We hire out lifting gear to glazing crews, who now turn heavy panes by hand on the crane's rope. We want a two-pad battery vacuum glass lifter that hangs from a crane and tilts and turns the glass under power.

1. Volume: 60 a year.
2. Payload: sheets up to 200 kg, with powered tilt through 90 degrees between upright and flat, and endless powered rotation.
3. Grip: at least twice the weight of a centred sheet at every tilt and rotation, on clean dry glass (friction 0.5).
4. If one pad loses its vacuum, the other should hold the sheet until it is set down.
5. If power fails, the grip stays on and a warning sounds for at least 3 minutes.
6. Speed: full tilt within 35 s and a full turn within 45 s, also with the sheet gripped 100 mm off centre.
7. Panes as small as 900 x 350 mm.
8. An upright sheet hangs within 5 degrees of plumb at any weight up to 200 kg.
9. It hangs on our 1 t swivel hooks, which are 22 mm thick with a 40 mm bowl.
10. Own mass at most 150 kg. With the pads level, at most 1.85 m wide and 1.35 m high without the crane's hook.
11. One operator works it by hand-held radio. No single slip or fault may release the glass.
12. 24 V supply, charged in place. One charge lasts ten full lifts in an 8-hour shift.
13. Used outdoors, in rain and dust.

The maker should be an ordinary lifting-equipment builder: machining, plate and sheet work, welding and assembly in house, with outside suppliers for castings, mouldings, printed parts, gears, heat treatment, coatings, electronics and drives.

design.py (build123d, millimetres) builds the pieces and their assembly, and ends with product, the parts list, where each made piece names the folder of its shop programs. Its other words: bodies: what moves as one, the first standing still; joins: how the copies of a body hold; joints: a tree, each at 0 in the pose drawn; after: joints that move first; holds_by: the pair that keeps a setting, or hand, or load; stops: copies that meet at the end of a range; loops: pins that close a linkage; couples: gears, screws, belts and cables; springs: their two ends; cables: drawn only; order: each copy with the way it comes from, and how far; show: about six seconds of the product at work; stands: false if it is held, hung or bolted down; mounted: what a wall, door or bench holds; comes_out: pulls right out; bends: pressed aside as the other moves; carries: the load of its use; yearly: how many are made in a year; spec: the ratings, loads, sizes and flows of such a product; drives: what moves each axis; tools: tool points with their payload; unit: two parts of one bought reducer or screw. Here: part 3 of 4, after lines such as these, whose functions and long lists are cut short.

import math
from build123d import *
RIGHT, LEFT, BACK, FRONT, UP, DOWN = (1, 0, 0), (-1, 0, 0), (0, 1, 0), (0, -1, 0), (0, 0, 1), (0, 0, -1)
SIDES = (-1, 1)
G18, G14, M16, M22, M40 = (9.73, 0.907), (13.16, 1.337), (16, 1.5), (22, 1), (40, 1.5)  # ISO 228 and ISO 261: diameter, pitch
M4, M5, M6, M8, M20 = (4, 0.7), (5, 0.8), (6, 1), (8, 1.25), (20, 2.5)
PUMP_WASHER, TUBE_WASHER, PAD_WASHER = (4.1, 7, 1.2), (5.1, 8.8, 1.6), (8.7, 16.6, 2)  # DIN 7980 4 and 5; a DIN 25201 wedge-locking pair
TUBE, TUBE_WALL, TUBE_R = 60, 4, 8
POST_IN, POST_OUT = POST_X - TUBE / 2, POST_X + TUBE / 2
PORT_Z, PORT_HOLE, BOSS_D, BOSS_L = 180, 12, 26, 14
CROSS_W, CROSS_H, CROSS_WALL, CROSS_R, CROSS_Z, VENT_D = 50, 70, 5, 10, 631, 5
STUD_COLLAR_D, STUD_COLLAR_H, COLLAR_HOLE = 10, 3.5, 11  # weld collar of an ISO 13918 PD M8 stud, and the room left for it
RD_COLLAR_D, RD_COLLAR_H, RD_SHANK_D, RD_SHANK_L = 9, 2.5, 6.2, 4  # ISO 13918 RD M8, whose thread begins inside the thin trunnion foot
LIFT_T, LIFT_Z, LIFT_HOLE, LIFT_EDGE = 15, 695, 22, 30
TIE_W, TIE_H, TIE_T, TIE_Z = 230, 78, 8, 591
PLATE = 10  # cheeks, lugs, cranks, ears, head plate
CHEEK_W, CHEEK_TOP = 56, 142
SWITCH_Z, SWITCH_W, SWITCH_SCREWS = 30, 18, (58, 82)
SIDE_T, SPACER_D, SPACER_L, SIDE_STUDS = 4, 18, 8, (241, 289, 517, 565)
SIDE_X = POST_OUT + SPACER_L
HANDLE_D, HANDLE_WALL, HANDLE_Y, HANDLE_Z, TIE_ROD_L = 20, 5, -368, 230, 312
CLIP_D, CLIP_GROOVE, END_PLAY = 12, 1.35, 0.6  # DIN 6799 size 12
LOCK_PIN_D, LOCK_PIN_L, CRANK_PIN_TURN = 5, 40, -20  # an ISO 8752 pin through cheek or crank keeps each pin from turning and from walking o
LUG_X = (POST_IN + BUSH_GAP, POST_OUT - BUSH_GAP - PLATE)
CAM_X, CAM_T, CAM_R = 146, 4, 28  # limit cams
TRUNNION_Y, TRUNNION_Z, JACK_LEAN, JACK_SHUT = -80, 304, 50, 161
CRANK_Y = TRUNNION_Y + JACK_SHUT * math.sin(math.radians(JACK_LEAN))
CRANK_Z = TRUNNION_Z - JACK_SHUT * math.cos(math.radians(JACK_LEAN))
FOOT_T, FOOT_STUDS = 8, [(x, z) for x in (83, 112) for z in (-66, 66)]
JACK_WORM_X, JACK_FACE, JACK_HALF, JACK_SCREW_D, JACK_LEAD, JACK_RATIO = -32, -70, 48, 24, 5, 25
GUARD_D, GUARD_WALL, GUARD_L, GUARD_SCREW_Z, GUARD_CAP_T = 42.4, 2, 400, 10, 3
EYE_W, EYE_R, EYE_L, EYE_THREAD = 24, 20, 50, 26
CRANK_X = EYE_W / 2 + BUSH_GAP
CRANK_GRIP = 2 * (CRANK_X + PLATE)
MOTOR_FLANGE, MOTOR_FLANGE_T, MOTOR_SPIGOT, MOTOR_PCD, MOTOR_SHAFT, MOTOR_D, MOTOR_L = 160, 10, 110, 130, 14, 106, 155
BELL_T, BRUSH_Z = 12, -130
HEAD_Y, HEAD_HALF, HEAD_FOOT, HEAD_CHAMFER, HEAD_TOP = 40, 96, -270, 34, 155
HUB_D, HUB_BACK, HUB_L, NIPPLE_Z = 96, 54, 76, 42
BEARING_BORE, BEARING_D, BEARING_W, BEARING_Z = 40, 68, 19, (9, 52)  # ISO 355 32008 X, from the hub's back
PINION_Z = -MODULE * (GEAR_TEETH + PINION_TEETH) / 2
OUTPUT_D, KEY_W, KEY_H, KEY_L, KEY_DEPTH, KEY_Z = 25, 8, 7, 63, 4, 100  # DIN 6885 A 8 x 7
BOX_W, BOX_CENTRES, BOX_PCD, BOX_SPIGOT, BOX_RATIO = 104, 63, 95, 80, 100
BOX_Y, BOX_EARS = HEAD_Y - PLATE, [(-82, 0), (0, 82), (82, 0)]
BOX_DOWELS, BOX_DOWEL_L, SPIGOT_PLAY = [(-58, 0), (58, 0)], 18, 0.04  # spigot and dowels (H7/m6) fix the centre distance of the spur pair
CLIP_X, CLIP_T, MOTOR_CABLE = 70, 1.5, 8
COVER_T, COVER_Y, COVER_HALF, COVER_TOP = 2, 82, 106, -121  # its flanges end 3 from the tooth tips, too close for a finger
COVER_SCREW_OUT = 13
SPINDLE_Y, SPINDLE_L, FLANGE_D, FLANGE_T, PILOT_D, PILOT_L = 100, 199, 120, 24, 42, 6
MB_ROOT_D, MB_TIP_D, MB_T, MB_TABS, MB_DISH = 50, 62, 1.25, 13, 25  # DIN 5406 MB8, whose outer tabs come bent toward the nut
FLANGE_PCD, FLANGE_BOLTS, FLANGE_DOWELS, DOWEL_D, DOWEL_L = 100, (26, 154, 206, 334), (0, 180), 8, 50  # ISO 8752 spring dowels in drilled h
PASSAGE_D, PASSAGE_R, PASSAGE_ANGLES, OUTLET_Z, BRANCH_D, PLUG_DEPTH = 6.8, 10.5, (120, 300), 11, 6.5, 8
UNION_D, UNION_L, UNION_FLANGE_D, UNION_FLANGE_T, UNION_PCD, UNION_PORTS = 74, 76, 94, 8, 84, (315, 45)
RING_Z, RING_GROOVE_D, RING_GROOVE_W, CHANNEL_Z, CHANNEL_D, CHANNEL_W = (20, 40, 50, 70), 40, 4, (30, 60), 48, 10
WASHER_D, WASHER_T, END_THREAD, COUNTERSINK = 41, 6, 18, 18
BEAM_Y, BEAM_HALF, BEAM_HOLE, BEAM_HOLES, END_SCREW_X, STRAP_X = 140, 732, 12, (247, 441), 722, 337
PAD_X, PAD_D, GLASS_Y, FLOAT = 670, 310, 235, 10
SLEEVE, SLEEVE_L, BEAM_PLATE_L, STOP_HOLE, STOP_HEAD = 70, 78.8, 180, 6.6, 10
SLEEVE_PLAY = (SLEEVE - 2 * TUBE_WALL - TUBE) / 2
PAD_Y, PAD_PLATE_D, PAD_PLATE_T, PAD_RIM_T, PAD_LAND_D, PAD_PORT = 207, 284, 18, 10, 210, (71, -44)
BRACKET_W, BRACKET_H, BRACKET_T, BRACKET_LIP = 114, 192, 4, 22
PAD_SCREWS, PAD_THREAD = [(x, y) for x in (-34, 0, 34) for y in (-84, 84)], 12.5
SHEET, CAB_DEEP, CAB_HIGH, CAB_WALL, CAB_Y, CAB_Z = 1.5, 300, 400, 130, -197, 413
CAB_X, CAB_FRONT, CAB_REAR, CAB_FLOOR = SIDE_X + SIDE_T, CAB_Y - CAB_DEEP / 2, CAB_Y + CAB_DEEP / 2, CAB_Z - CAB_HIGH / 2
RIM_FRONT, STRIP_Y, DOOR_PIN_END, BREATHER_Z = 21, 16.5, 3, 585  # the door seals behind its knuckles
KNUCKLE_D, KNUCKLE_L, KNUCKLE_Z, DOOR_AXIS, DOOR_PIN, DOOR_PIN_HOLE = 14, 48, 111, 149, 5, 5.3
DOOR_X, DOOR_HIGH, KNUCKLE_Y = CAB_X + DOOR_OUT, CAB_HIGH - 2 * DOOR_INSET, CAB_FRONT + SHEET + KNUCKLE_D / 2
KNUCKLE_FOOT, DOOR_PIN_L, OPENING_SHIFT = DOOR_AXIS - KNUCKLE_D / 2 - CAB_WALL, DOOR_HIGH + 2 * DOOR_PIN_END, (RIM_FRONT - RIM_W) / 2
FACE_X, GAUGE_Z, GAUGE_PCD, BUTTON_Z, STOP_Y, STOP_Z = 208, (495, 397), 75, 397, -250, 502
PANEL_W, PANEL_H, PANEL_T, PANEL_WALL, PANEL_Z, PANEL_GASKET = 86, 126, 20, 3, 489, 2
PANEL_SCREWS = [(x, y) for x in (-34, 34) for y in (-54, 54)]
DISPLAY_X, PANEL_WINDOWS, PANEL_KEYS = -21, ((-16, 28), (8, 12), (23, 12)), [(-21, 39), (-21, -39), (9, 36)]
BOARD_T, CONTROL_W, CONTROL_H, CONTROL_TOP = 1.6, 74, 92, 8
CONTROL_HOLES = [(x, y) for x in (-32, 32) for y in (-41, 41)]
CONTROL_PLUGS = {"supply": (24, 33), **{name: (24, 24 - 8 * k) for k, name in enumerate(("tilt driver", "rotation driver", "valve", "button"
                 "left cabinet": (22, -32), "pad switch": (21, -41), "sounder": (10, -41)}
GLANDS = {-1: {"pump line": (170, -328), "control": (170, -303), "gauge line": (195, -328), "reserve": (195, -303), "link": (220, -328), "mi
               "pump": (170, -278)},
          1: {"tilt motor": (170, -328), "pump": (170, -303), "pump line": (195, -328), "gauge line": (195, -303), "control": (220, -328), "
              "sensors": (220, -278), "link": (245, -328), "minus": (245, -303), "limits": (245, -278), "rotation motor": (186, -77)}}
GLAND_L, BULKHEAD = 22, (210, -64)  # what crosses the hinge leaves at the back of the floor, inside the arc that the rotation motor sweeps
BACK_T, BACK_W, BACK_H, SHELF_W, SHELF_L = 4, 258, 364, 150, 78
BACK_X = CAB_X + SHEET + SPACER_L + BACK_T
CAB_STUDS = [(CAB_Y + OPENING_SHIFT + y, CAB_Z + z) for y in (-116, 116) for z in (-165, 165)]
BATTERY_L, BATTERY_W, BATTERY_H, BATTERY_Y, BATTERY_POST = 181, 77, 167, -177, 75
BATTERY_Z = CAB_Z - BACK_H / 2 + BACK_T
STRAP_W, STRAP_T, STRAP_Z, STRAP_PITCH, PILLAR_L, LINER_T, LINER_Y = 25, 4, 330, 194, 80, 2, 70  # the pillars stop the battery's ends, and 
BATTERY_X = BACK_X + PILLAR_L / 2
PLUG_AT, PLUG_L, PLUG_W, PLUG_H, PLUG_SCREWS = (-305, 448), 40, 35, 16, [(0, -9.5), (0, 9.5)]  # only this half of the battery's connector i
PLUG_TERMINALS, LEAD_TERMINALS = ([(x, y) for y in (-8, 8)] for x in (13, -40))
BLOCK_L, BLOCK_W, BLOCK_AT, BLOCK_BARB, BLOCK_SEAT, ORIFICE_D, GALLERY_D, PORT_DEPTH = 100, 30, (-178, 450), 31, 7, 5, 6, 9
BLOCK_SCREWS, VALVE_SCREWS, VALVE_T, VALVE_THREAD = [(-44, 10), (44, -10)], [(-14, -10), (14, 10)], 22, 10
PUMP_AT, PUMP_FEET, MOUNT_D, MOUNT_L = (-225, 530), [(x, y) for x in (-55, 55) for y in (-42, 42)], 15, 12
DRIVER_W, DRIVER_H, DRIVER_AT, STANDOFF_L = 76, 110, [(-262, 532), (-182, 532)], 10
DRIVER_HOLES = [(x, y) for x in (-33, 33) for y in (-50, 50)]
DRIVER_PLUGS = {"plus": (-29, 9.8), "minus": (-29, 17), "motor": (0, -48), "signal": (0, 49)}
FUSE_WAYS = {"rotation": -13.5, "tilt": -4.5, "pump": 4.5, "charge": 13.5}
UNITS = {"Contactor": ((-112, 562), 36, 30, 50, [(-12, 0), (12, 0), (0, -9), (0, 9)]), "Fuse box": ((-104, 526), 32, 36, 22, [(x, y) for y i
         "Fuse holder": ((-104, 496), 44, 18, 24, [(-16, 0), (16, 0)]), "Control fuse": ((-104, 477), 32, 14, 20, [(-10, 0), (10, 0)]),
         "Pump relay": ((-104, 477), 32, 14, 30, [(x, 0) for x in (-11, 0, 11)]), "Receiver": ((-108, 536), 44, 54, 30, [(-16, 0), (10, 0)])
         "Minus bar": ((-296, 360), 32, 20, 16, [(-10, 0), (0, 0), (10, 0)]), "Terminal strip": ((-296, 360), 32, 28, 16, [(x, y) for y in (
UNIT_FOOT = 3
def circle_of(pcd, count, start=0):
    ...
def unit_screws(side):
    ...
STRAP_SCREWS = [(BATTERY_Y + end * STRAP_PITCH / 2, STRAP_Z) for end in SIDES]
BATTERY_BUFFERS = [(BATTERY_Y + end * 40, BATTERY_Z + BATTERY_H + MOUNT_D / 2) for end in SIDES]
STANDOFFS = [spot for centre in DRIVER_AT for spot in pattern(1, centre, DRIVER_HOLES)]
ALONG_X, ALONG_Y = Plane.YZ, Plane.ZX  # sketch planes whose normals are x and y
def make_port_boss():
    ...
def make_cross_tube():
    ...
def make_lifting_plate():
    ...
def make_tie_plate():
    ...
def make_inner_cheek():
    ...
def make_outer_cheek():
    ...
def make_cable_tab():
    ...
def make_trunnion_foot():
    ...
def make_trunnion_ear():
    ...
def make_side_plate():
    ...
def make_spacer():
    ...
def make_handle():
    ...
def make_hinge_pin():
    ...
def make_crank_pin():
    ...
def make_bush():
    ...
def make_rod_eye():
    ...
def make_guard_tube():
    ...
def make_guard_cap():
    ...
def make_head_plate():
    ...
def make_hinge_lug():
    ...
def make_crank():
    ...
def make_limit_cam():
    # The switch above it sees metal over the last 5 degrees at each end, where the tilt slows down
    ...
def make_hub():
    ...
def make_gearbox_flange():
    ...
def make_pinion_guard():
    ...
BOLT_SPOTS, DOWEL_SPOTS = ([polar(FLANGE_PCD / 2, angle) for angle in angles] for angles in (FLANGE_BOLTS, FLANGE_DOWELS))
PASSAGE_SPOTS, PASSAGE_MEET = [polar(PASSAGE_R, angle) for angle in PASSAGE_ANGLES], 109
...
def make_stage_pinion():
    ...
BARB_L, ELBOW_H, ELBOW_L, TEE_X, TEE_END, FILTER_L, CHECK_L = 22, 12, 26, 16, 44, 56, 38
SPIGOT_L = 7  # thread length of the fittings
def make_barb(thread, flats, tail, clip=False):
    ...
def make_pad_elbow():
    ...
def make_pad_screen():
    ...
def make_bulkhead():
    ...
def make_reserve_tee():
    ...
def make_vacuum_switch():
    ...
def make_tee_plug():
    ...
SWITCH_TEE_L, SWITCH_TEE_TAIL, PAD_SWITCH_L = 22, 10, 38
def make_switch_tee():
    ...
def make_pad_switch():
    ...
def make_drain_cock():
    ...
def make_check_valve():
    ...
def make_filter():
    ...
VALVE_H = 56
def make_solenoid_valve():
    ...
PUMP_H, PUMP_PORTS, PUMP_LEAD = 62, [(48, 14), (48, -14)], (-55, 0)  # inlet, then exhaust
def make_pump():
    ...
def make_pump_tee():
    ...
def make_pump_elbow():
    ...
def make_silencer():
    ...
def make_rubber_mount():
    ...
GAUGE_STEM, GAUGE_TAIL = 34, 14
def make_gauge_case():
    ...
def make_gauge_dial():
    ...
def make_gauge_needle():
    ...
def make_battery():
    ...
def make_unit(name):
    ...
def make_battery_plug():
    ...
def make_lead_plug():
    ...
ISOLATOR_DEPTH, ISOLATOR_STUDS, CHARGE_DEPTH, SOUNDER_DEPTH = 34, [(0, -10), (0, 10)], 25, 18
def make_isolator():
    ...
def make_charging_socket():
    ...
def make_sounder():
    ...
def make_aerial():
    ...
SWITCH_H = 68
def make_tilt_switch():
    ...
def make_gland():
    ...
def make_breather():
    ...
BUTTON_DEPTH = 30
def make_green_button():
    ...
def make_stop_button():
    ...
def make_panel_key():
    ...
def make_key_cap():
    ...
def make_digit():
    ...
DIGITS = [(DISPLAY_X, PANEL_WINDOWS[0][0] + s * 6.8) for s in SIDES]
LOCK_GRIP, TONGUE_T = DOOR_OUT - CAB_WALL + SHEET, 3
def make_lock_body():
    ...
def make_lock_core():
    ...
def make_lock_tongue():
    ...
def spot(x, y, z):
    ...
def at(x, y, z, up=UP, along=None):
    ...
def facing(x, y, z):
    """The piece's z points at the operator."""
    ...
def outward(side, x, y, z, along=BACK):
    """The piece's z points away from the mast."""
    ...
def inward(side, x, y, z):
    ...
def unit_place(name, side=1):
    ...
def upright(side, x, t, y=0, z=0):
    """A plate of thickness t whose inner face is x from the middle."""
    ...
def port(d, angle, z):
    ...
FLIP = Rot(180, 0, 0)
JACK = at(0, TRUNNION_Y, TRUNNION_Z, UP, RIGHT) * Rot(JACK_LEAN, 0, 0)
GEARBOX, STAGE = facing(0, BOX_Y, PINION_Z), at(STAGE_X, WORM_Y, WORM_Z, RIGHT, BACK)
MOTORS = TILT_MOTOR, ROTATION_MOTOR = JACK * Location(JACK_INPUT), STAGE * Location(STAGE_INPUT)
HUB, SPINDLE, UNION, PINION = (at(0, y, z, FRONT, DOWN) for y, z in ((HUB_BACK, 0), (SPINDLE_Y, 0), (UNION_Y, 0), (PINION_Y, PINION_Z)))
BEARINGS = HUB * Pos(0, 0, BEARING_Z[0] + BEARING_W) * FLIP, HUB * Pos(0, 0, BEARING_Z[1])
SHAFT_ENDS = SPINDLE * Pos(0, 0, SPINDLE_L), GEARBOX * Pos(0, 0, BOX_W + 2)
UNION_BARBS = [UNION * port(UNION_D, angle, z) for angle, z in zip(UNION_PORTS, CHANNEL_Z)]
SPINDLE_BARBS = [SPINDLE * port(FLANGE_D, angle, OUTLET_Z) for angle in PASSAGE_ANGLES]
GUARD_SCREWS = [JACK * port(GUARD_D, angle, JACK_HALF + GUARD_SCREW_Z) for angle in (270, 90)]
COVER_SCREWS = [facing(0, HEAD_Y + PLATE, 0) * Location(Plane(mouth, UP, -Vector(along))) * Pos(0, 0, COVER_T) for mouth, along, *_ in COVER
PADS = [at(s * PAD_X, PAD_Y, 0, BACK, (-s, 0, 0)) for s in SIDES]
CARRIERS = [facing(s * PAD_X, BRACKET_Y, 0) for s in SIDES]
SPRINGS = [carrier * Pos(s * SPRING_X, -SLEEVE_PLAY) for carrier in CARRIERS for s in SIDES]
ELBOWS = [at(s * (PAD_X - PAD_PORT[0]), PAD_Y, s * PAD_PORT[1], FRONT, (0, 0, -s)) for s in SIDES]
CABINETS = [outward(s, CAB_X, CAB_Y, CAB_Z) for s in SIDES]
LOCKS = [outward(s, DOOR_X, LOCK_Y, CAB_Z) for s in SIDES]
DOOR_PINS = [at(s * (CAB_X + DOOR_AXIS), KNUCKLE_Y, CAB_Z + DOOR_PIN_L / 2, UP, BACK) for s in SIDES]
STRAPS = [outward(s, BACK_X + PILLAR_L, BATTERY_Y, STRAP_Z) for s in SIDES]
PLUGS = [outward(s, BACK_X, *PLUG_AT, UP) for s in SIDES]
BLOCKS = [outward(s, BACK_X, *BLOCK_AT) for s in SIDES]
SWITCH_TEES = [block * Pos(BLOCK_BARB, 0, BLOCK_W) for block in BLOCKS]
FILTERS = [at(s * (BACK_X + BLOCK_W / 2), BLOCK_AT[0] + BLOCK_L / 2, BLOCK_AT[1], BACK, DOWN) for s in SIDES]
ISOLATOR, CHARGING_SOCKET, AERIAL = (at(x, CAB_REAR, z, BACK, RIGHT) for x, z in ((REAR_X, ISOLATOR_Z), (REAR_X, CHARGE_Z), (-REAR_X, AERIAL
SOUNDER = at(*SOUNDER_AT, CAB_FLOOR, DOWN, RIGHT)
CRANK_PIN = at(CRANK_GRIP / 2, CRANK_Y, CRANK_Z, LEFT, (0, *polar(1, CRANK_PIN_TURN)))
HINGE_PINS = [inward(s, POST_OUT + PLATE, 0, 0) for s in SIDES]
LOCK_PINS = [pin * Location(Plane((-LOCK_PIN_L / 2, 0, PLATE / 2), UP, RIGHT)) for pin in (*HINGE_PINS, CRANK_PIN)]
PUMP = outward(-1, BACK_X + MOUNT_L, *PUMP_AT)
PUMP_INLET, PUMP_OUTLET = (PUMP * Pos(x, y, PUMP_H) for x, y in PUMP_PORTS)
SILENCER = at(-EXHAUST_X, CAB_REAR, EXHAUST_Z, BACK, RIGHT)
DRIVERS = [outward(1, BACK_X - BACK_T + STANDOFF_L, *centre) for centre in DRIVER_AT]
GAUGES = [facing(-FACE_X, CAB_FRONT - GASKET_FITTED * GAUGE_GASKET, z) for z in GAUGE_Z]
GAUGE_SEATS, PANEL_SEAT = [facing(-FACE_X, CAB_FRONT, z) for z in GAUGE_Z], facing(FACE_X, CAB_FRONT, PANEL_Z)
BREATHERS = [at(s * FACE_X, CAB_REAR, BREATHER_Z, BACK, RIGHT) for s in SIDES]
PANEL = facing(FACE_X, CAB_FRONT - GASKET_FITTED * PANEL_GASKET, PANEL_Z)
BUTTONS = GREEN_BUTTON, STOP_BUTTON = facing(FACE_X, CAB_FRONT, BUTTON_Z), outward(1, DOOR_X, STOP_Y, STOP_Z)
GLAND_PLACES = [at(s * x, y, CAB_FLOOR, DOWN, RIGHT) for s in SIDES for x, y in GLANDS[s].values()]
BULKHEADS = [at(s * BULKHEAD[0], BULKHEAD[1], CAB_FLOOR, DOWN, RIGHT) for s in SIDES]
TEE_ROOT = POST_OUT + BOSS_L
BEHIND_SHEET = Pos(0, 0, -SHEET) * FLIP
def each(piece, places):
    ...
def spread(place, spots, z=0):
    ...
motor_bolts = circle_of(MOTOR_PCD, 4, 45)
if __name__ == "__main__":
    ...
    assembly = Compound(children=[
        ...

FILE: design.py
        *each(make_port_boss(), [outward(s, POST_OUT, 0, PORT_Z) for s in SIDES]),  # Port boss
        at(0, 0, CROSS_Z, RIGHT, BACK) * make_cross_tube(),  # Cross tube-1
        at(-LIFT_T / 2, 0, LIFT_Z, RIGHT, BACK) * make_lifting_plate(),  # Lifting plate-1
        facing(0, TUBE / 2 + TIE_T, TIE_Z) * make_tie_plate(),  # Tie plate-1
        *each(make_inner_cheek(), [upright(s, POST_IN - PLATE, PLATE) for s in SIDES]),  # Inner cheek
        *each(make_outer_cheek(), [upright(s, POST_OUT, PLATE) for s in SIDES]),  # Outer cheek
        facing(POST_IN - 2, -CHEEK_W / 2, CHEEK_TOP) * make_cable_tab(),  # Cable tab-1
        *each(make_weld_stud(25), [inward(s, POST_OUT, 0, z) for s in SIDES for z in SIDE_STUDS]),  # Side stud
        *each(make_foot_stud(20), [at(s * x, -TUBE / 2, TRUNNION_Z + z, BACK) for s in SIDES for x, z in FOOT_STUDS]),  # Foot stud
        *each(make_trunnion_foot(), [at(0, -TUBE / 2, TRUNNION_Z, FRONT, (s, 0, 0)) for s in SIDES]),  # Trunnion foot
        *each(make_trunnion_ear(), [upright(s, POST_IN, PLATE, TRUNNION_Y, TRUNNION_Z) for s in SIDES]),  # Trunnion ear
        *each(make_nut(8, 6.8, 9.2), [facing(s * x, -TUBE / 2 - FOOT_T, TRUNNION_Z + z) for s in SIDES for x, z in FOOT_STUDS]),  # Foot nut
        *each(make_spacer(), [outward(s, POST_OUT, 0, z) for s in SIDES for z in SIDE_STUDS]),  # Spacer
        *each(make_side_plate(), [upright(s, SIDE_X, SIDE_T, 0, CAB_Z) for s in SIDES]),  # Side plate
        *each(make_nut(8, 6.8, 9.2), [outward(s, CAB_X, 0, z) for s in SIDES for z in SIDE_STUDS]),  # Side nut
        at(-SIDE_X, HANDLE_Y, HANDLE_Z, RIGHT) * make_handle(),  # Handle-1
        at(TIE_ROD_L / 2, HANDLE_Y, HANDLE_Z, RIGHT) * make_threaded_rod(TIE_ROD_L),  # Tie rod-1
        *each(make_nut(8, 6.8, 9.2), [outward(s, CAB_X, HANDLE_Y, HANDLE_Z) for s in SIDES]),  # Handle nut

        facing(0, HEAD_Y + PLATE, 0) * make_head_plate(),  # Head plate-1
        HUB * make_hub(),  # Hub-1
        *each(make_hinge_lug(), [upright(s, x, PLATE) for s in SIDES for x in LUG_X]),  # Hinge lug
        *each(make_crank(), [upright(s, CRANK_X, PLATE) for s in SIDES]),  # Crank
        *each(make_limit_cam(), [upright(s, CAM_X, CAM_T) for s in SIDES]),  # Limit cam
        *each(make_bush(), [place for s in SIDES for place in (outward(s, LUG_X[0], 0, 0), inward(s, LUG_X[1] + PLATE, 0, 0))]),  # Bush
        *each(make_bush(), [outward(s, POST_IN, TRUNNION_Y, TRUNNION_Z) for s in SIDES]),  # Bush
        *each(make_bush(), [inward(s, EYE_W / 2, CRANK_Y, CRANK_Z) for s in SIDES]),  # Bush
        *each(make_hinge_pin(), HINGE_PINS),  # Hinge pin
        CRANK_PIN * make_crank_pin(),  # Crank pin-1
        *each(make_spring_pin(LOCK_PIN_D, LOCK_PIN_L), LOCK_PINS),  # Lock pin
        *each(make_clip(CLIP_D, 23, 1.3), [inward(s, POST_IN - PLATE - END_PLAY, 0, 0) for s in SIDES] + [at(-CRANK_GRIP / 2 - END_PLAY, CRANK_Y, CRANK_Z, LEFT, FRONT)]),  # Pin clip
        *each(make_tilt_switch(), [at(s * (POST_OUT + PLATE + SWITCH_W / 2), 0, SWITCH_Z, UP, RIGHT) for s in SIDES]),  # Tilt switch
        *each(make_cap_screw(4, 25), [outward(s, POST_OUT + PLATE + SWITCH_W, 0, z) for s in SIDES for z in SWITCH_SCREWS]),  # Switch screw

        JACK * make_jack_housing(),  # Jack housing-1
        JACK * Location(LIMIT_SEAT) * make_limit_box(),  # Jack limit box-1
        *each(make_cap_screw(4, 35), spread(JACK * Location(LIMIT_SEAT), LIMIT_SCREWS, LIMIT_H)),  # Limit box screw
        *each(make_ring(30, 47, 11), [JACK * Pos(0, 0, z) for z in (-23, 12)]),  # Jack thrust bearing
        *each(make_ring(12, 28, 8), [TILT_MOTOR * Pos(0, 0, z) for z in (34, 98)]),  # Jack worm bearing
        TILT_MOTOR * make_jack_worm(),  # Jack worm-1
        JACK * make_jack_wheel(),  # Jack wheel-1
        JACK * make_jack_screw(),  # Jack screw-1
        JACK * Pos(0, 0, EYE_L - JACK_SHUT) * make_nut(16, 8),  # Eye nut-1
        JACK * Location(Plane((-EYE_W / 2, 0, -JACK_SHUT), UP, RIGHT)) * make_rod_eye(),  # Rod eye-1
        JACK * Pos(0, 0, JACK_HALF) * make_guard_tube(),  # Guard tube-1
        JACK * Pos(0, 0, JACK_HALF + GUARD_L) * make_guard_cap(),  # Guard cap-1
        *each(make_ring(*TUBE_WASHER), GUARD_SCREWS),  # Tube washer
        *each(make_pan_screw(5, 10), [screw * Pos(0, 0, TUBE_WASHER[2]) for screw in GUARD_SCREWS]),  # Tube screw

        *each(make_motor_stator(), MOTORS),  # Motor stator
        *each(make_motor_rotor(), MOTORS),  # Motor rotor
        *each(make_ring(15, 35, 11), [motor * Pos(0, 0, z) for motor in MOTORS for z in (-14, -151)]),  # Motor bearing
        *each(make_brush_cover(), [motor * port(MOTOR_D - 8, angle, BRUSH_Z) for motor in MOTORS for angle in range(45, 360, 90)]),  # Brush cover
        *each(make_ring(MOTOR_D - 6, MOTOR_D, 4), [motor * Pos(0, 0, -44) for motor in MOTORS]),  # Motor joint ring
        *each(make_ring(0, 42, 1.5), [motor * Pos(0, 0, -MOTOR_L) * FLIP for motor in MOTORS]),  # Motor end cap
        *each(make_hex_bolt(20), spread(TILT_MOTOR * FLIP, motor_bolts, MOTOR_FLANGE_T)),  # Tilt motor bolt
        *each(make_hex_bolt(30), spread(ROTATION_MOTOR * FLIP, motor_bolts, MOTOR_FLANGE_T)),  # Rotation motor bolt
        *each(make_nut(8, 6.8), spread(ROTATION_MOTOR, motor_bolts, BELL_T)),  # Motor nut

        GEARBOX * make_gearbox_case(),  # Gearbox case-1
        *each(make_ring(40, 68, 15), [GEARBOX * Pos(0, 0, z) for z in (15, BOX_W - 30)]),  # Gearbox output bearing
        *each(make_ring(40, 68, 7), [GEARBOX * Pos(0, 0, z) for z in (-2, BOX_W - 7)]),  # Gearbox oil seal
        *each(make_ring(20, 47, 14), [GEARBOX * Location(BOX_INPUT.offset(z)) for z in (-64, 50)]),  # Gearbox worm bearing
        at(0, BOX_Y, PINION_Z, FRONT, DOWN) * make_gearbox_wheel(),  # Gearbox wheel-1
        GEARBOX * Location(BOX_INPUT) * make_gearbox_worm(),  # Gearbox worm-1
        STAGE * make_stage_case(),  # Pre-stage case-1
        ROTATION_MOTOR * Pos(0, 0, 15) * make_ring(25, 42, 9),  # Pre-stage bearing-1
        ROTATION_MOTOR * make_stage_pinion(),  # Pre-stage pinion-1
        at(0, BOX_Y, PINION_Z, BACK, LEFT) * make_gearbox_flange(),  # Gearbox flange-1
        *each(make_countersunk_screw(20), spread(GEARBOX * FLIP, circle_of(BOX_PCD, 4, 45), PLATE)),  # Gearbox screw
        *each(make_cap_screw(10, 20), spread(GEARBOX, BOX_EARS)),  # Ear screw
        *each(make_flange_dowel(), spread(GEARBOX, BOX_DOWELS, -2 * PLATE)),  # Flange dowel
        GEARBOX * Pos(0, 0, BOX_W) * make_cable_clip(),  # Cable clip-1
        GEARBOX * Pos(BOX_PCD / 2, 0, BOX_W + CLIP_T) * make_hex_bolt(12),  # Clip bolt-1
        PINION * make_pinion(),  # Pinion-1
        PINION * Location(Plane((KEY_SLOT[3], 0, KEY_Z), UP, RIGHT)) * make_key(),  # Key-1
        facing(0, COVER_Y, 0) * make_pinion_guard(),  # Pinion guard-1
        *each(make_cap_screw(5, 25), [screw * Pos(0, 0, COVER_SCREW_OUT) for screw in COVER_SCREWS]),  # Guard screw
        *each(make_nut(5, 4.7), COVER_SCREWS),  # Guard nut

        *each(make_bearing_cup(), BEARINGS),  # Bearing cup
        *each(make_bearing_cone(), BEARINGS),  # Bearing cone
        HUB * make_lip_seal(),  # Lip seal-1
        HUB * port(HUB_D, 180, NIPPLE_Z) * make_grease_nipple(),  # Grease nipple-1
        SPINDLE * make_spindle(),  # Spindle-1
        *each(make_threaded_rod(PLUG_DEPTH, 4), spread(SPINDLE, PASSAGE_SPOTS, SPINDLE_L)),  # Passage plug
        *each(make_threaded_rod(10, 5, 10), [place * FLIP for place in spread(SPINDLE, PASSAGE_SPOTS, -PILOT_L)]),  # Rear plug
        *each(make_barb(G18, 14, 8), SPINDLE_BARBS),  # Spindle barb
        BEARINGS[1] * Pos(0, 0, BEARING_W) * make_tab_washer(),  # Tab washer-1
        BEARINGS[1] * Pos(0, 0, BEARING_W + MB_T) * make_lock_nut(),  # Spindle nut-1
        UNION * make_union_housing(),  # Union housing-1
        *each(make_o_ring(), [UNION * Pos(0, 0, z) for z in RING_Z]),  # O-ring
        *each(make_cap_screw(5, 16), spread(UNION, circle_of(UNION_PCD, 4), UNION_FLANGE_T)),  # Union screw
        *each(make_barb(G14, 17, 11, True), [barb * Rot(0, 0, turn) for barb, turn in zip(UNION_BARBS, (180, 0))]),  # Union barb
        *each(make_end_washer(), SHAFT_ENDS),  # End washer
        *each(make_countersunk_screw(20), [end * Pos(0, 0, WASHER_T) for end in SHAFT_ENDS]),  # End screw
        SPINDLE * Pos(0, 0, FLANGE_T) * make_gear(),  # Gear-1
        *each(make_cap_screw(10, 50), spread(SPINDLE * FLIP, BOLT_SPOTS, PLATE)),  # Flange screw
        *each(make_spring_pin(DOWEL_D, DOWEL_L), spread(SPINDLE, DOWEL_SPOTS, -PLATE)),  # Dowel

        SPINDLE * Pos(0, 0, -PLATE) * make_beam_plate(),  # Beam plate-1
        at(0, BEAM_Y, 0, RIGHT, BACK) * make_beam(),  # Beam-1
        *each(make_cap_screw(6, 12), [facing(s * END_SCREW_X, BEAM_Y - TUBE / 2, 0) for s in SIDES]),  # Stop screw
        *each(make_nut(6, 5.2, 7), [at(s * END_SCREW_X, BEAM_Y - TUBE / 2 + TUBE_WALL, 0, BACK) for s in SIDES]),  # Stop nut
        *each(make_hose_strap(), [at(s * STRAP_X, BEAM_Y, 0, RIGHT, BACK) for s in SIDES]),  # Hose strap
        *each(make_sleeve(), [at(s * PAD_X, BEAM_Y - SLEEVE_PLAY, -SLEEVE_PLAY, RIGHT, BACK) for s in SIDES]),  # Sleeve

        *each(make_doubler(), [at(s * PAD_X, BEAM_Y - SLEEVE_PLAY, -SLEEVE_PLAY - SLEEVE / 2, DOWN, RIGHT) for s in SIDES]),  # Doubler
        *each(make_clamp_knob(), [at(s * PAD_X, BEAM_Y - SLEEVE_PLAY, -TUBE / 2 - 20, DOWN) for s in SIDES]),  # Clamp knob
        *each(make_collar(), CARRIERS),  # Collar
        *each(make_pad_bracket(), [carrier * Pos(0, 0, -BRACKET_T) for carrier in CARRIERS]),  # Pad bracket
        *each(make_threaded_rod(15), [place * FLIP for place in SPRINGS]),  # Spring guide
        *each(make_pad_spring(), SPRINGS),  # Pad spring
        *each(make_pad_plate(), PADS),  # Pad plate
        *each(make_pad_facing(), [pad * Pos(0, 0, PAD_PLATE_T) for pad in PADS]),  # Pad facing
        *each(make_pad_seal(), PADS),  # Pad seal
        *each(make_ring(*PAD_WASHER), [place for carrier in CARRIERS for place in spread(carrier, PAD_SCREWS)]),  # Pad washer
        *each(make_hex_bolt(16), [place for carrier in CARRIERS for place in spread(carrier, PAD_SCREWS, PAD_WASHER[2])]),  # Pad bolt
        *each(make_pad_elbow(), ELBOWS),  # Pad elbow
        *each(make_pad_screen(), [pad * Pos(*PAD_PORT, SPIGOT_L + 0.5) for pad in PADS]),  # Pad screen

        *each(make_weld_stud(25), [inward(s, CAB_X, *stud) for s in SIDES for stud in CAB_STUDS]),  # Cabinet stud
        CABINETS[0] * make_left_cabinet(),  # Left cabinet-1
        CABINETS[1] * make_right_cabinet(),  # Right cabinet-1
        *each(make_cabinet_rim(), [box * Pos(0, 0, CAB_WALL - SHEET) for box in CABINETS]),  # Cabinet rim
        *each(make_door_gasket(), [box * Pos(0, 0, CAB_WALL) for box in CABINETS]),  # Door gasket
        *each(make_knuckle_foot(), [at(s * (CAB_X + CAB_WALL + KNUCKLE_FOOT / 2), CAB_FRONT + SHEET + KNUCKLE_FOOT / 2, CAB_Z + end * KNUCKLE_Z - KNUCKLE_L / 2, UP, RIGHT) for s in SIDES for end in SIDES]),  # Knuckle foot
        *each(make_knuckle(), [pin * Pos(0, 0, s * KNUCKLE_Z - (DOOR_PIN_L + KNUCKLE_L) / 2) for pin in DOOR_PINS for s in SIDES]),  # Knuckle
        inward(-1, DOOR_X, CAB_Y, CAB_Z) * make_left_door(),  # Left door-1
        inward(1, DOOR_X, CAB_Y, CAB_Z) * make_right_door(),  # Right door-1
        *each(make_door_strip(), [at(s * (DOOR_X - SHEET), CAB_FRONT + STRIP_Y, CAB_Z, BACK, (-s, 0, 0)) for s in SIDES]),  # Door strip
        *each(make_door_pin(), DOOR_PINS),  # Door pin
        *each(make_clip(DOOR_PIN_GROOVE[0], 9, 0.7), [pin * Pos(0, 0, z) for pin in DOOR_PINS for z in (-DOOR_PIN_GROOVE[2], DOOR_PIN_GROOVE[1] - DOOR_PIN_L)]),  # Door clip
        *each(make_lock_body(), LOCKS),  # Lock body
        *each(make_lock_core(), LOCKS),  # Lock core
        *each(make_nut(16, 4, flats=20), [lock * BEHIND_SHEET for lock in LOCKS]),  # Lock nut
        *each(make_lock_tongue(), [lock * Pos(0, 0, -LOCK_GRIP) * FLIP for lock in LOCKS]),  # Lock tongue
        *each(make_pan_screw(4, 8), [lock * Pos(0, 0, -LOCK_GRIP - TONGUE_T) * FLIP for lock in LOCKS]),  # Tongue screw
        *each(make_gland(), GLAND_PLACES),  # Gland
        *each(make_nut(16, 4, flats=20), [gland * BEHIND_SHEET for gland in GLAND_PLACES]),  # Gland nut
        *each(make_breather(), BREATHERS),  # Breather
        *each(make_nut(16, 4, flats=20), [breather * BEHIND_SHEET for breather in (*BREATHERS, SILENCER)]),  # Breather nut
        *each(make_bulkhead(), BULKHEADS),  # Bulkhead
        *each(make_nut(16, 4, flats=20), [fitting * BEHIND_SHEET for fitting in BULKHEADS]),  # Bulkhead nut

        *each(make_spacer(), [outward(s, CAB_X + SHEET, *stud) for s in SIDES for stud in CAB_STUDS]),  # Spacer
        CABINETS[0] * Pos(0, 0, SHEET + SPACER_L) * make_left_back_plate(),  # Left back plate-1
        CABINETS[1] * Pos(0, 0, SHEET + SPACER_L) * make_right_back_plate(),  # Right back plate-1
        *each(make_nut(8, 6.8, 9.2), [outward(s, BACK_X, *stud) for s in SIDES for stud in CAB_STUDS]),  # Cabinet nut
        *each(make_battery(), [at(s * BATTERY_X, BATTERY_Y, BATTERY_Z, UP, RIGHT) for s in SIDES]),  # Battery
        *each(make_rubber_mount(), [outward(s, BACK_X, *buffer) for s in SIDES for buffer in BATTERY_BUFFERS]),  # Battery buffer
        *each(make_battery_pillar(), [outward(s, BACK_X, *screw) for s in SIDES for screw in STRAP_SCREWS]),  # Battery pillar
        *each(make_battery_strap(), STRAPS),  # Battery strap
        *each(make_battery_liner(), [strap * Pos(end * LINER_Y, 0, z) for z in (-PILLAR_L, -LINER_T) for strap in STRAPS for end in SIDES]),  # Battery liner
        *each(make_thumb_screw(), [outward(s, BACK_X + PILLAR_L + STRAP_T, *screw) for s in SIDES for screw in STRAP_SCREWS]),  # Strap screw
        *each(make_valve_block(), BLOCKS),  # Valve block
        *each(make_cap_screw(4, 35), [place for block in BLOCKS for place in spread(block, BLOCK_SCREWS, BLOCK_W)]),  # Block screw
        *each(make_solenoid_valve(), [block * Pos(0, 0, BLOCK_W) for block in BLOCKS]),  # Solenoid valve
        *each(make_cap_screw(4, 30), [place for block in BLOCKS for place in spread(block, VALVE_SCREWS, BLOCK_W + VALVE_T)]),  # Valve screw
        *each(make_barb(G18, 14, 7), [block * Pos(-BLOCK_BARB, 0, BLOCK_W) for block in BLOCKS]),  # Block barb
        *each(make_switch_tee(), SWITCH_TEES),  # Switch tee
        *each(make_pad_switch(), [tee * Pos(0, 0, SWITCH_TEE_L) for tee in SWITCH_TEES]),  # Pad switch
        *each(make_check_valve(), [at(s * (BACK_X + BLOCK_W / 2), BLOCK_AT[0] - BLOCK_L / 2, BLOCK_AT[1], FRONT, (s, 0, 0)) for s in SIDES]),  # Check valve
        *each(make_filter(), FILTERS),  # Filter
        *each(make_rubber_mount(), spread(PUMP, PUMP_FEET, -MOUNT_L)),  # Pump mount
        PUMP * make_pump(),  # Pump-1
        PUMP_INLET * make_pump_tee(),  # Pump tee-1
        PUMP_OUTLET * make_pump_elbow(),  # Pump elbow-1
        SILENCER * make_silencer(),  # Silencer-1
        *each(make_ring(*PUMP_WASHER), spread(PUMP, PUMP_FEET, UNIT_FOOT)),  # Pump washer
        *each(make_cap_screw(4, 10), spread(PUMP, PUMP_FEET, UNIT_FOOT + PUMP_WASHER[2])),  # Pump screw
        *each(make_reserve_tee(), [outward(s, TEE_ROOT, 0, PORT_Z, FRONT) for s in SIDES]),  # Reserve tee
        *each(make_vacuum_switch(), [facing(s * (TEE_ROOT + TEE_X), -10, PORT_Z) for s in SIDES]),  # Vacuum switch
        *each(make_drain_cock(), [at(s * (TEE_ROOT + TEE_X), 0, PORT_Z - 10, DOWN) for s in SIDES]),  # Drain cock
        *each(make_tee_plug(), [at(s * (TEE_ROOT + TEE_X), 0, PORT_Z + 10) for s in SIDES]),  # Tee plug
        *each(make_gauge_gasket(), GAUGE_SEATS),  # Gauge gasket
        *each(make_gauge_case(), [gauge * Rot(0, 0, 180) for gauge in GAUGES]),  # Gauge case
        *each(make_gauge_dial(), GAUGES),  # Gauge dial
        *each(make_gauge_needle(), [gauge * Pos(0, 0, 1) * Rot(0, 0, -45) for gauge in GAUGES]),  # Gauge needle
        *each(make_ring(0, 58, 2), [gauge * Pos(0, 0, 5) for gauge in GAUGES]),  # Gauge glass
        *each(make_pan_screw(3, 10), [place for gauge in GAUGES for place in spread(gauge, circle_of(GAUGE_PCD, 3, 90), 2)]),  # Gauge screw
        *each(make_nut(3, 2.4, 4), [place * BEHIND_SHEET for gauge in GAUGE_SEATS for place in spread(gauge, circle_of(GAUGE_PCD, 3, 90))]),  # Gauge nut

        *each(make_battery_plug(), PLUGS),  # Battery plug
        *each(make_lead_plug(), PLUGS),  # Lead plug
        *each(make_cap_screw(4, 20), [place for plug in PLUGS for place in spread(plug, PLUG_SCREWS, PLUG_H)]),  # Plug screw
        *each(make_unit("Fuse holder"), [unit_place("Fuse holder", s) for s in SIDES]),  # Fuse holder
        unit_place("Terminal strip", -1) * make_unit("Terminal strip"),  # Terminal strip-1
        unit_place("Receiver", -1) * make_unit("Receiver"),  # Receiver-1
        unit_place("Minus bar") * make_unit("Minus bar"),  # Minus bar-1
        unit_place("Contactor") * make_unit("Contactor"),  # Contactor-1
        unit_place("Fuse box") * make_unit("Fuse box"),  # Fuse box-1
        unit_place("Pump relay", -1) * make_unit("Pump relay"),  # Pump relay-1
        ISOLATOR * make_isolator(),  # Isolator-1
        CHARGING_SOCKET * make_charging_socket(),  # Charging socket-1
        SOUNDER * make_sounder(),  # Sounder-1
        AERIAL * make_aerial(),  # Aerial-1
        AERIAL * BEHIND_SHEET * make_nut(16, 4, flats=20),  # Aerial nut-1
        unit_place("Control fuse") * make_unit("Control fuse"),  # Control fuse-1
        *each(make_cap_screw(4, 8), [outward(s, BACK_X + UNIT_FOOT, *screw) for s in SIDES for screw in unit_screws(s)]),  # Unit screw
        *each(make_ring(3, 4.2, STANDOFF_L), [outward(1, BACK_X - BACK_T, *standoff) for standoff in STANDOFFS]),  # Standoff
        *each(make_driver_board(), DRIVERS),  # Driver board
        *each(make_pan_screw(3, 6), [place for driver in DRIVERS for place in spread(driver, DRIVER_HOLES, BOARD_T)]),  # Driver screw
        PANEL_SEAT * make_panel_gasket(),  # Panel gasket-1
        PANEL * make_panel_case(),  # Panel case-1
        PANEL * Pos(DISPLAY_X, 0, PANEL_T - PANEL_WALL - SHEET) * make_panel_window(),  # Panel window-1
        PANEL * Pos(0, 0, CONTROL_TOP - BOARD_T) * make_controller_board(),  # Controller board-1
        *each(make_panel_key(), spread(PANEL, PANEL_KEYS, CONTROL_TOP)),  # Panel key
        *each(make_key_cap(), spread(PANEL, PANEL_KEYS, PANEL_T - PANEL_WALL)),  # Key cap
        *each(make_digit(), spread(PANEL, DIGITS, CONTROL_TOP)),  # Digit
        *each(make_pan_screw(2.9, 9.5), spread(PANEL * FLIP, CONTROL_HOLES, BOARD_T - CONTROL_TOP)),  # Controller screw
        *each(make_pan_screw(4, 30), spread(PANEL, PANEL_SCREWS, PANEL_T - PANEL_WALL)),  # Panel screw
        *each(make_nut(4, 3.2, 5), spread(PANEL_SEAT * BEHIND_SHEET, PANEL_SCREWS)),  # Panel nut
        GREEN_BUTTON * make_green_button(),  # Green button-1
        STOP_BUTTON * make_stop_button(),  # Stop button-1
        *each(make_nut(22, 4, flats=27), [place * BEHIND_SHEET for place in (*BUTTONS, CHARGING_SOCKET, SOUNDER)] + [ISOLATOR]),  # Button nut
    ])


# ---------------------------------------------------------------- cables and hoses

BLACK, RED, BLUE, GREY = "black rubber", "#b3261e plastic", "#1673c4 plastic", "#a9adb0 plastic"
LOOM_X = 260  # the free plane between the equipment and the door
STRIP_WAYS = ("minus", "vacuum switch", "tilt switch", "plus", "pad switch", "radio", "pump", "valve", "release")


def on(place, x=0, y=0, z=0):
    """A point of a placed piece."""
    return list((place * Pos(x, y, z)).position)


def way(place, sign=1):
    """The direction of a placed piece's z."""
    return list(Plane(place).z_dir * sign)


def bent(d, corners, body="mast"):
    """Straights through the corners, joined by bends of a little over three diameters."""
    corners = [Vector(*corner) for corner in corners]
    legs = [(b - a).normalized() for a, b in zip(corners, corners[1:])]
    points = [(corners[0], legs[0])]
    for corner, before, after in zip(corners[1:], legs, legs[1:]):
        back = 3.4 * d * math.tan(math.radians(before.get_angle(after)) / 2)
        points += [(corner - before * back, before), (corner + after * back, after)]
    return [[body, list(point), list(heading)] for point, heading in points + [(corners[-1], legs[-1])]]


def cable(d, finish, through):
    return {"d": d, "finish": finish, "through": through}


def lead(d, finish, start, end, between=()):
    """Joins two ends, each given as corners that lead away from its terminal."""
    return cable(d, finish, bent(d, [*start, *between, *reversed(end)]))


def terminal(point):
    """Out from a terminal on a back plate to the loom."""
    return [point, [math.copysign(LOOM_X, point[0]), *point[1:]]]


def unit_terminal(name, k, side=1):
    *_, high, terminals = UNITS[name]
    return terminal(on(unit_place(name, side), *terminals[k], high))


def fuse_way(name, out):
    return unit_terminal("Fuse box", 2 * list(FUSE_WAYS).index(name) + out)


def strip_way(name):
    return unit_terminal("Terminal strip", STRIP_WAYS.index(name), -1)


def plug_terminal(side, spots, k):
    return terminal(on(PLUGS[side > 0], *spots[k], PLUG_H + 2))


def rear_terminal(place, x, y, depth, run):
    """Forward from a part in a rear wall, then out to the loom."""
    return [on(place, x, y, -depth), *terminal(on(place, x, y, -depth - run))]


def isolator_stud(k):
    return rear_terminal(ISOLATOR, *ISOLATOR_STUDS[k], ISOLATOR_DEPTH, 22)


def battery_post(side, end):
    return terminal(spot(side * (BATTERY_X + 6), BATTERY_Y + end * BATTERY_POST, BATTERY_Z + BATTERY_H + 6))


def block_port(side, x, z):
    return terminal(on(BLOCKS[side > 0], x, 0, z))


def driver_plug(k, name):
    return terminal(on(DRIVERS[k], *DRIVER_PLUGS[name], BOARD_T))


def control_plug(name):
    return [on(PANEL, *CONTROL_PLUGS[name], z) for z in (CONTROL_TOP - BOARD_T, -42)]


def down_from(plug):
    return [*control_plug(plug), spot(LOOM_X, -298, 400)]


def gland(side, name, low=160, shift=0):
    """From the loom down through a gland to the bottom of the drip loop."""
    x, y = GLANDS[side][name]
    return [spot(side * LOOM_X, y, 300), spot(side * (x + shift), y, 245), spot(side * (x + shift), y, low)]


def across(d, finish, name, left, right, y, z):
    """From the left cabinet to the right one, over the cable tab before the posts."""
    middle = [spot(-155, y - 70, z + 42), spot(-80, y, z), spot(80, y, z), spot(155, y - 70, z + 42)]
    return lead(d, finish, left + gland(-1, name, 150), right + gland(1, name, 150), middle)


def union_hose(side, finish, bulge):
    barb = UNION_BARBS[side > 0]
    return cable(14, finish, [["mast", on(BULKHEADS[side > 0], z=BARB_L), DOWN], ["mast", spot(side * bulge, BULKHEAD[1], 100), DOWN],
                              ["head", spot(side * 112, -66, -64), [-side, 0, 0]], ["head", on(barb, z=BARB_L), way(barb, -1)]])


def pad_hose(side, finish, rise, loop):
    barb, elbow, pad = SPINDLE_BARBS[side < 0], ELBOWS[side > 0], "right pad" if side > 0 else "left pad"
    return cable(11, finish, [["beam", on(barb, z=BARB_L), way(barb)], ["beam", spot(side * 190, 135, side * rise), [side, 0.7, 0]],
                              ["beam", spot(side * STRAP_X, 177, 0), [side, 0, -0.9 * side]], [pad, spot(side * 535, 190, -side * loop), [side, 0.1, 0]],
                              [pad, on(elbow, ELBOW_L, 0, ELBOW_H), [0, 0, side]]])


def circuit(side):
    """What each vacuum circuit has in and beside its own cabinet."""
    tee, switch = side * (TEE_ROOT + TEE_X), side * (POST_OUT + PLATE + SWITCH_W / 2)
    home, down = (control_plug, down_from) if side > 0 else (strip_way, strip_way)
    return [
        lead(10, BLUE if side > 0 else GREY, [on(FILTERS[side > 0], BARB_L + run, 0, FILTER_L) for run in (0, 16)], [on(BULKHEADS[side > 0], z=-BARB_L - run) for run in (0, 110)]),
        lead(8, BLACK, block_port(side, -BLOCK_BARB, BLOCK_W + BARB_L) + gland(side, "reserve", 158), [spot(side * (TEE_ROOT + TEE_END), y, PORT_Z) for y in (-BARB_L, -36)],
             [spot(side * 166, -84, PORT_Z - 4)]),
        lead(4, BLACK, block_port(side, 0, BLOCK_W + VALVE_H), home("valve")),
        lead(3, BLACK, terminal(on(SWITCH_TEES[side > 0], z=SWITCH_TEE_L + PAD_SWITCH_L)), home("pad switch")),
        lead(4, BLACK, down("vacuum switch") + gland(side, "sensors", 170, 2.2), [spot(tee, y, PORT_Z) for y in (-56, -90)]),
        lead(4, BLACK, down("tilt switch") + gland(side, "sensors", 164, -2.2), [spot(switch, 0, SWITCH_Z + SWITCH_H), spot(switch, 0, 118), spot(switch, -25, 152)])]


def gauge_port(k):
    return [on(GAUGES[k], -x, 0, -GAUGE_STEM) for x in (GAUGE_TAIL, LOOM_X - FACE_X)]


def gauge_tail(side):
    tee = SWITCH_TEES[side > 0]
    return [on(tee, BARB_L, 0, SWITCH_TEE_TAIL), *terminal(on(tee, 2 * BARB_L, 0, SWITCH_TEE_TAIL))]


def stop_lead(shift, end):
    """From the stop button along the door to its hinge, where it has slack, and on to a terminal."""
    door = bent(3, [on(STOP_BUTTON, 0, shift, -BUTTON_DEPTH), on(STOP_BUTTON, 0, shift, -BUTTON_DEPTH - 16), spot(DOOR_X - 18, -312, 545 + shift), spot(DOOR_X - 18, -312, 565 + shift)], "right door")
    return cable(3, RED, door + bent(3, [spot(LOOM_X - 20, -280, 590 + shift), spot(LOOM_X - 20, -240, 590 + shift), *reversed(end)]))


CHECK_PORT = (-BLOCK_L / 2 - CHECK_L, BLOCK_W / 2 + BARB_L)
MOTOR_LEAD = (MOTOR_D / 2 + 3, 0, BRUSH_Z)
CLIP_Y = BOX_Y - BOX_W - CLIP_T - MOTOR_CABLE / 2
MOTOR_GLAND = GLANDS[1]["rotation motor"]

# Rails. 24 V, 40 A: two 12 V 18 Ah batteries in series, each behind its plug and a 40 A fuse, then the isolator, which is turned from outside; all returns but the pump's meet on the minus bar.
#   Charge, 28.8 V, 4 A: from the socket in the right rear wall through a 10 A fuse to both batteries, ahead of the isolator.
#   24 V control, 0.8 A: from the isolator through the 2 A control fuse to the stop button and the controller, which makes its own 5 V, 0.3 A.
#   5 V hold-up: 1.5 F on the controller keep processor, pad switches and sounder alive for 5 minutes if a fuse blows or the supply fails under load.
#   24 V pump, 2.5 A, 9 A at start: from the isolator through its own 10 A fuse, the "pump" glands and the pump relay; it returns to the left battery plug.
#   24 V drives, 2 x 16 A: from the isolator through the contactor and a 25 A fuse each to the driver boards, which limit their motors to 20 A.
#   24 V release, 0.42 A: reaches the valve coils only through a contact of the green button or the receiver's relay, so the processor alone can't vent a pad.
#     For the green button, the processor also wants the panel's upper right key held down.
#     A relay on the controller then holds it on: the pads stay vented and the reserves shut until grip is commanded.
# The stop button lies in the contactor's coil lead: it cuts both drives and leaves pump, valves and alarms live.
# Tilt motor: Driver board-1, "tilt motor" gland. Rotation motor: Driver board-2, "rotation motor" gland and a loop past the hinge.
# Coding pins in the motor plugs, and in the signal plugs at both driver and controller, let each lead fit only in its own place.
# The worms lock themselves and the operator steers by eye, so there are no brakes or encoders.
# The two vacuum switches on the reserves lie in series and run the pump, from -70 to -78 kPa.
# The two pad switches, past the valves, lie in series too: only with both pads at -65 kPa or deeper is the green lamp lit and the sounder still.
# Controller inputs: green button, jack limit box, right tilt, vacuum and pad switch, each on a plug of its own.
# Controller outputs: right valve, sounder, and two direction lines to each driver. Its "control" cable runs to the left terminal strip
#   for the pump relay's coil, the left valve, the left tilt, vacuum and pad switch, and the radio receiver, whose aerial stands outside the cabinet.
# The receiver's hand transmitter commands tilt, rotation, grip and, by two keys, release; it and the mains charger are loose items
# A cable of several cores ends at one point of its plug or strip, where they fan out to their own ways
CABLES = [
    *[lead(6, finish, battery_post(side, end), plug_terminal(side, LEAD_TERMINALS, k)) for side in SIDES for finish, end, k in ((BLACK, -1, 0), (RED, 1, 1))],
    *[lead(6, RED, plug_terminal(side, PLUG_TERMINALS, 1), unit_terminal("Fuse holder", 0, side)) for side in SIDES],
    across(6, BLACK, "link", unit_terminal("Fuse holder", 1, -1), plug_terminal(1, PLUG_TERMINALS, 0), -38, 148),
    across(6, BLACK, "minus", plug_terminal(-1, PLUG_TERMINALS, 0), unit_terminal("Minus bar", 0), -45, 148),
    lead(6, RED, unit_terminal("Fuse holder", 1), isolator_stud(1)),
    lead(6, RED, isolator_stud(0), unit_terminal("Contactor", 0)),
    lead(2.5, RED, isolator_stud(0), unit_terminal("Control fuse", 1)),
    lead(1.8, RED, unit_terminal("Control fuse", 0), control_plug("supply")),
    lead(1.8, BLACK, unit_terminal("Minus bar", 1), control_plug("supply")),
    lead(3, RED, rear_terminal(CHARGING_SOCKET, 0, -4, CHARGE_DEPTH, 11), fuse_way("charge", 1)),
    lead(3, RED, fuse_way("charge", 0), unit_terminal("Fuse holder", 1)),
    lead(3, BLACK, rear_terminal(CHARGING_SOCKET, 0, 4, CHARGE_DEPTH, 11), unit_terminal("Minus bar", 1), [spot(LOOM_X, -290, 425)]),
    lead(3, RED, isolator_stud(0), fuse_way("pump", 0)),
    across(4, BLACK, "pump", unit_terminal("Pump relay", 0, -1), fuse_way("pump", 1), -36, 156),
    lead(3, RED, unit_terminal("Pump relay", 2, -1), terminal(on(PUMP, PUMP_LEAD[0] + 3, 0, PUMP_H))),
    lead(3, BLACK, plug_terminal(-1, PLUG_TERMINALS, 0), terminal(on(PUMP, PUMP_LEAD[0] - 3, 0, PUMP_H))),
    lead(4, GREY, strip_way("pump"), unit_terminal("Pump relay", 1, -1)),
    lead(4, GREY, control_plug("sounder"), [on(SOUNDER, 0, 6, -SOUNDER_DEPTH - run) for run in (0, 20)], [spot(LOOM_X - 10, -290, 420), spot(LOOM_X - 10, -290, 290)]),
    stop_lead(-4, unit_terminal("Control fuse", 0)),
    stop_lead(4, unit_terminal("Contactor", 3)),
    lead(3, BLACK, unit_terminal("Contactor", 2), unit_terminal("Minus bar", 1)),
    *[lead(5, RED, unit_terminal("Contactor", 1), fuse_way(name, 1)) for name in ("tilt", "rotation")],
    *[lead(5, RED, fuse_way(name, 0), driver_plug(k, "plus")) for k, name in enumerate(("tilt", "rotation"))],
    *[lead(5, BLACK, unit_terminal("Minus bar", 2), driver_plug(k, "minus")) for k in (0, 1)],
    *[lead(4, GREY, control_plug(name), driver_plug(k, "signal")) for k, name in enumerate(("tilt driver", "rotation driver"))],
    lead(4, GREY, control_plug("button"), [on(GREEN_BUTTON, z=-BUTTON_DEPTH - z) for z in (0, 18)]),
    across(7, GREY, "control", strip_way("plus"), control_plug("left cabinet"), -53, 148),
    lead(4, GREY, strip_way("radio"), unit_terminal("Receiver", 0, -1)),
    lead(3, BLACK, rear_terminal(AERIAL, 0, 0, 8, 20), unit_terminal("Receiver", 1, -1)),
    cable(8, BLACK, [["jack", on(TILT_MOTOR, *MOTOR_LEAD), RIGHT]] + bent(8, [spot(130, -250, 146), *reversed(driver_plug(0, "motor") + gland(1, "tilt motor", 155))])),
    cable(5, BLACK, [["jack", on(JACK, x, y, 28), way(TILT_MOTOR, -1)] for x, y in ((53, -42), (53, -75))] + bent(5, [spot(130, -215, 178), *reversed(down_from("limits") + gland(1, "limits", 165))])),
    cable(MOTOR_CABLE, BLACK, bent(MOTOR_CABLE, [on(ROTATION_MOTOR, *MOTOR_LEAD), on(ROTATION_MOTOR, 86, 0, BRUSH_Z), on(ROTATION_MOTOR, 86, 0, 30), spot(CLIP_X, CLIP_Y, -218),
                                                 spot(CLIP_X, CLIP_Y, -162), spot(48, CLIP_Y - 4, -118), spot(52, CLIP_Y - 4, -56), spot(112, CLIP_Y, -56)], "head")
          + [["mast", spot(205, MOTOR_GLAND[1], 100), UP]]
          + bent(MOTOR_CABLE, [*reversed([*driver_plug(1, "motor"), spot(LOOM_X, -62, 400), spot(LOOM_X, -62, 300), spot(*MOTOR_GLAND, 245), spot(*MOTOR_GLAND, 180)])])),

    lead(8, GREY, [on(PUMP_INLET, x, 0, ELBOW_H) for x in (BARB_L, 60)], block_port(-1, *CHECK_PORT), [spot(-LOOM_X, y, 580) for y in (-117, -266)]),
    across(8, BLUE, "pump line", [on(PUMP_INLET, -x, 0, ELBOW_H) for x in (BARB_L, 85)], block_port(1, *CHECK_PORT), -50, 157),
    lead(8, GREY, [on(PUMP_OUTLET, BARB_L, 0, ELBOW_H)], [on(SILENCER, z=-BARB_L)]),
    lead(6, GREY, gauge_tail(-1), gauge_port(0)),
    across(6, BLUE, "gauge line", gauge_port(1), gauge_tail(1), -41, 162),
    *circuit(-1), *circuit(1),
    union_hose(-1, GREY, 210), union_hose(1, BLUE, 222),
    pad_hose(-1, BLUE, 66, 118), pad_hose(1, GREY, 92, 134),
]


# ---------------------------------------------------------------- product

S355, DC01, ALUMINIUM = "structural steel S355", "steel DC01", "aluminium 6061-T6"
MAST_GREY, CABINET_GREY, CAST_GREY, ZINC = "#85878c paint", "#adafae paint", "#9a9899 paint", "#97968d zinc steel"
JACK_UNIT, BOX_UNIT = "worm gearbox jack 25:1 with lead screw Tr24x5, 10 kN, 300 stroke, limit switches", "helical-worm gearbox size 63, 300:1, IEC 71 B5"
MOTOR_UNIT, GAUGE_UNIT = "DC motor 24 V 300 W 3000 rpm 0.95 Nm, IEC 71 B5", "vacuum gauge 63, -1 to 0 bar, front flange"


def made(material, finish, *names):
    return {name: {"folder": name.lower().replace(" ", "_"), "material": material, "finish": finish} for name in names}


def standard(name, *pieces):
    return {piece: {"bought": name, "finish": ZINC} for piece in pieces}


def bought(name, material, finish, grams, *threads):
    return {"bought": name, "material": material, "finish": finish, "grams": grams, **({"threads": list(threads)} if threads else {})}


def male(size, z0, z1):
    return {"male": True, "d": size[0], "pitch": size[1], "from": [0, 0, z0], "to": [0, 0, z1]}


def female(size, z0, z1, x=0, y=0, plane=Plane.XY):
    return {"male": False, "d": size[0], "pitch": size[1], "from": list(plane.from_local_coords((x, y, z0))), "to": list(plane.from_local_coords((x, y, z1)))}


PIECES = {
    **made(S355, MAST_GREY, "Post", "Post cap", "Drain cap", "Port boss", "Cross tube", "Lifting plate", "Tie plate", "Inner cheek", "Outer cheek", "Cable tab"),
    **made(S355, ZINC, "Trunnion foot", "Trunnion ear", "Side plate", "Head plate", "Hub", "Hinge lug", "Crank", "Limit cam", "Gearbox flange",
           "Beam", "Beam plate", "Collar", "Spacer", "End washer"),
    "Rod eye": {**made(S355, ZINC, "Rod eye")["Rod eye"], "threads": [female(M16, EYE_L, EYE_L - EYE_THREAD, 0, EYE_W / 2, ALONG_X)]},
    **made(S355, "#b0a78c zinc steel", "Sleeve", "Doubler"),
    **made("mild steel S235", ZINC, "Pad bracket", "Left back plate", "Right back plate", "Lock tongue", "Battery strap"),
    **made("mild steel S235", "black paint", "Handle"),
    **made("mild steel S235", CABINET_GREY, "Knuckle", "Knuckle foot"),
    **made(DC01, CABINET_GREY, "Left cabinet", "Right cabinet", "Cabinet rim", "Left door", "Right door", "Door strip"),
    **made(DC01, ZINC, "Pinion guard"),
    **made("alloy steel 42CrMo4", ZINC, "Hinge pin", "Crank pin", "Gear"),
    **made("alloy steel 42CrMo4", "nickel", "Spindle"),
    **made("alloy steel 42CrMo4", "blackened steel", "Pinion"),
    **made("stainless steel 304", "chrome", "Guard tube", "Guard cap"),
    **made("stainless steel 304", "stainless steel", "Door pin", "Pad spring"),
    **made("phosphor bronze", "bronze", "Bush"),
    **made(ALUMINIUM, "aluminium", "Union housing", "Pad plate", "Valve block"),
    **made("rubber EPDM", "black rubber", "Pad seal", "Pad facing", "Panel gasket", "Gauge gasket", "Battery liner"),
    **made("foam", "black rubber", "Door gasket"),
    **made("PA12", CABINET_GREY, "Panel case"),
    **made("acrylic", "#1c1c20 plastic", "Panel window"),
    **made("FR4", "green", "Controller board", "Driver board"),

    **standard("ISO7040 M8", "Foot nut", "Side nut", "Handle nut", "Cabinet nut"), **standard("DIN6799 4", "Door clip"),
    **standard("ISO4032 M5", "Guard nut"), **standard("ISO4762 M4x20", "Plug screw"), **standard("ISO4017 M8x12", "Clip bolt"),
    **standard("ISO4032 M8", "Motor nut"), **standard("ISO4035 M16x1.5", "Eye nut"),
    **standard("ISO7040 M6", "Stop nut"), **standard("ISO10511 M4", "Panel nut"), **standard("ISO10511 M3", "Gauge nut"),
    **standard("ISO4762 M4x8", "Unit screw"), **standard("ISO4762 M4x10", "Pump screw"), **standard("ISO4762 M4x25", "Switch screw"), **standard("ISO4762 M4x30", "Valve screw"),
    **standard("ISO4762 M4x35", "Block screw", "Limit box screw"), **standard("ISO4762 M5x25", "Guard screw"), **standard("ISO4762 M5x16", "Union screw"), **standard("ISO4762 M6x12", "Stop screw"),
    **standard("ISO4762 M10x20", "Ear screw"), **standard("ISO4762 M10x50", "Flange screw"), **standard("ISO10642 M8x20", "Gearbox screw", "End screw"),
    **standard("ISO4017 M8x16", "Pad bolt"), **standard("ISO4017 M8x20", "Tilt motor bolt"), **standard("ISO4017 M8x30", "Rotation motor bolt"),
    **standard("ISO7045 M3x6", "Driver screw"), **standard("ISO7045 M3x10", "Gauge screw"), **standard("ISO7045 M4x8", "Tongue screw"), **standard("ISO7045 M4x30", "Panel screw"),
    **standard("ISO7045 M5x10", "Tube screw"), **standard("TAPPING 2.9x9.5", "Controller screw"), **standard("ISO4026 M8x8", "Passage plug"), **standard(f"ROD M8x{TIE_ROD_L}", "Tie rod"),
    **standard("ISO4026 M10x10", "Rear plug"), **standard(f"ISO2338 {DOWEL_D}x{BOX_DOWEL_L}", "Flange dowel"), **standard("DIN6799 12", "Pin clip"), **standard("STANDOFF M3x10", "Standoff"),
    "O-ring": {"bought": "ORING 35x3"},
    "Pump washer": bought("spring lock washer DIN 7980 4", "spring steel", ZINC, 0.2),
    "Tube washer": bought("spring lock washer DIN 7980 5", "stainless spring steel 301", "stainless steel", 0.5),
    "Pad washer": bought("wedge lock washer pair DIN 25201 M8, wide", "stainless steel 316", "stainless steel", 2.2),
    **{name: bought(f"weld stud ISO 13918 PD M8x{length}", "mild steel S235", ZINC, length / 3, male(M8, -STUD_COLLAR_H, -length))
       for name, length in (("Side stud", 25), ("Cabinet stud", 25))},

    "Foot stud": bought("weld stud ISO 13918 RD M8x20", "mild steel S235", ZINC, 6.5, male(M8, -RD_SHANK_L, -20)),
    "Strap screw": bought("knurled thumb screw DIN 464 M6x12 with locking patch", "steel", ZINC, 28, male(M6, 0, -12)),
    "Battery pillar": bought(f"hexagon spacer M6x{PILLAR_L}, male and female", "steel", ZINC, 53, male(M6, 0, -8), female(M6, PILLAR_L, PILLAR_L - 12)),
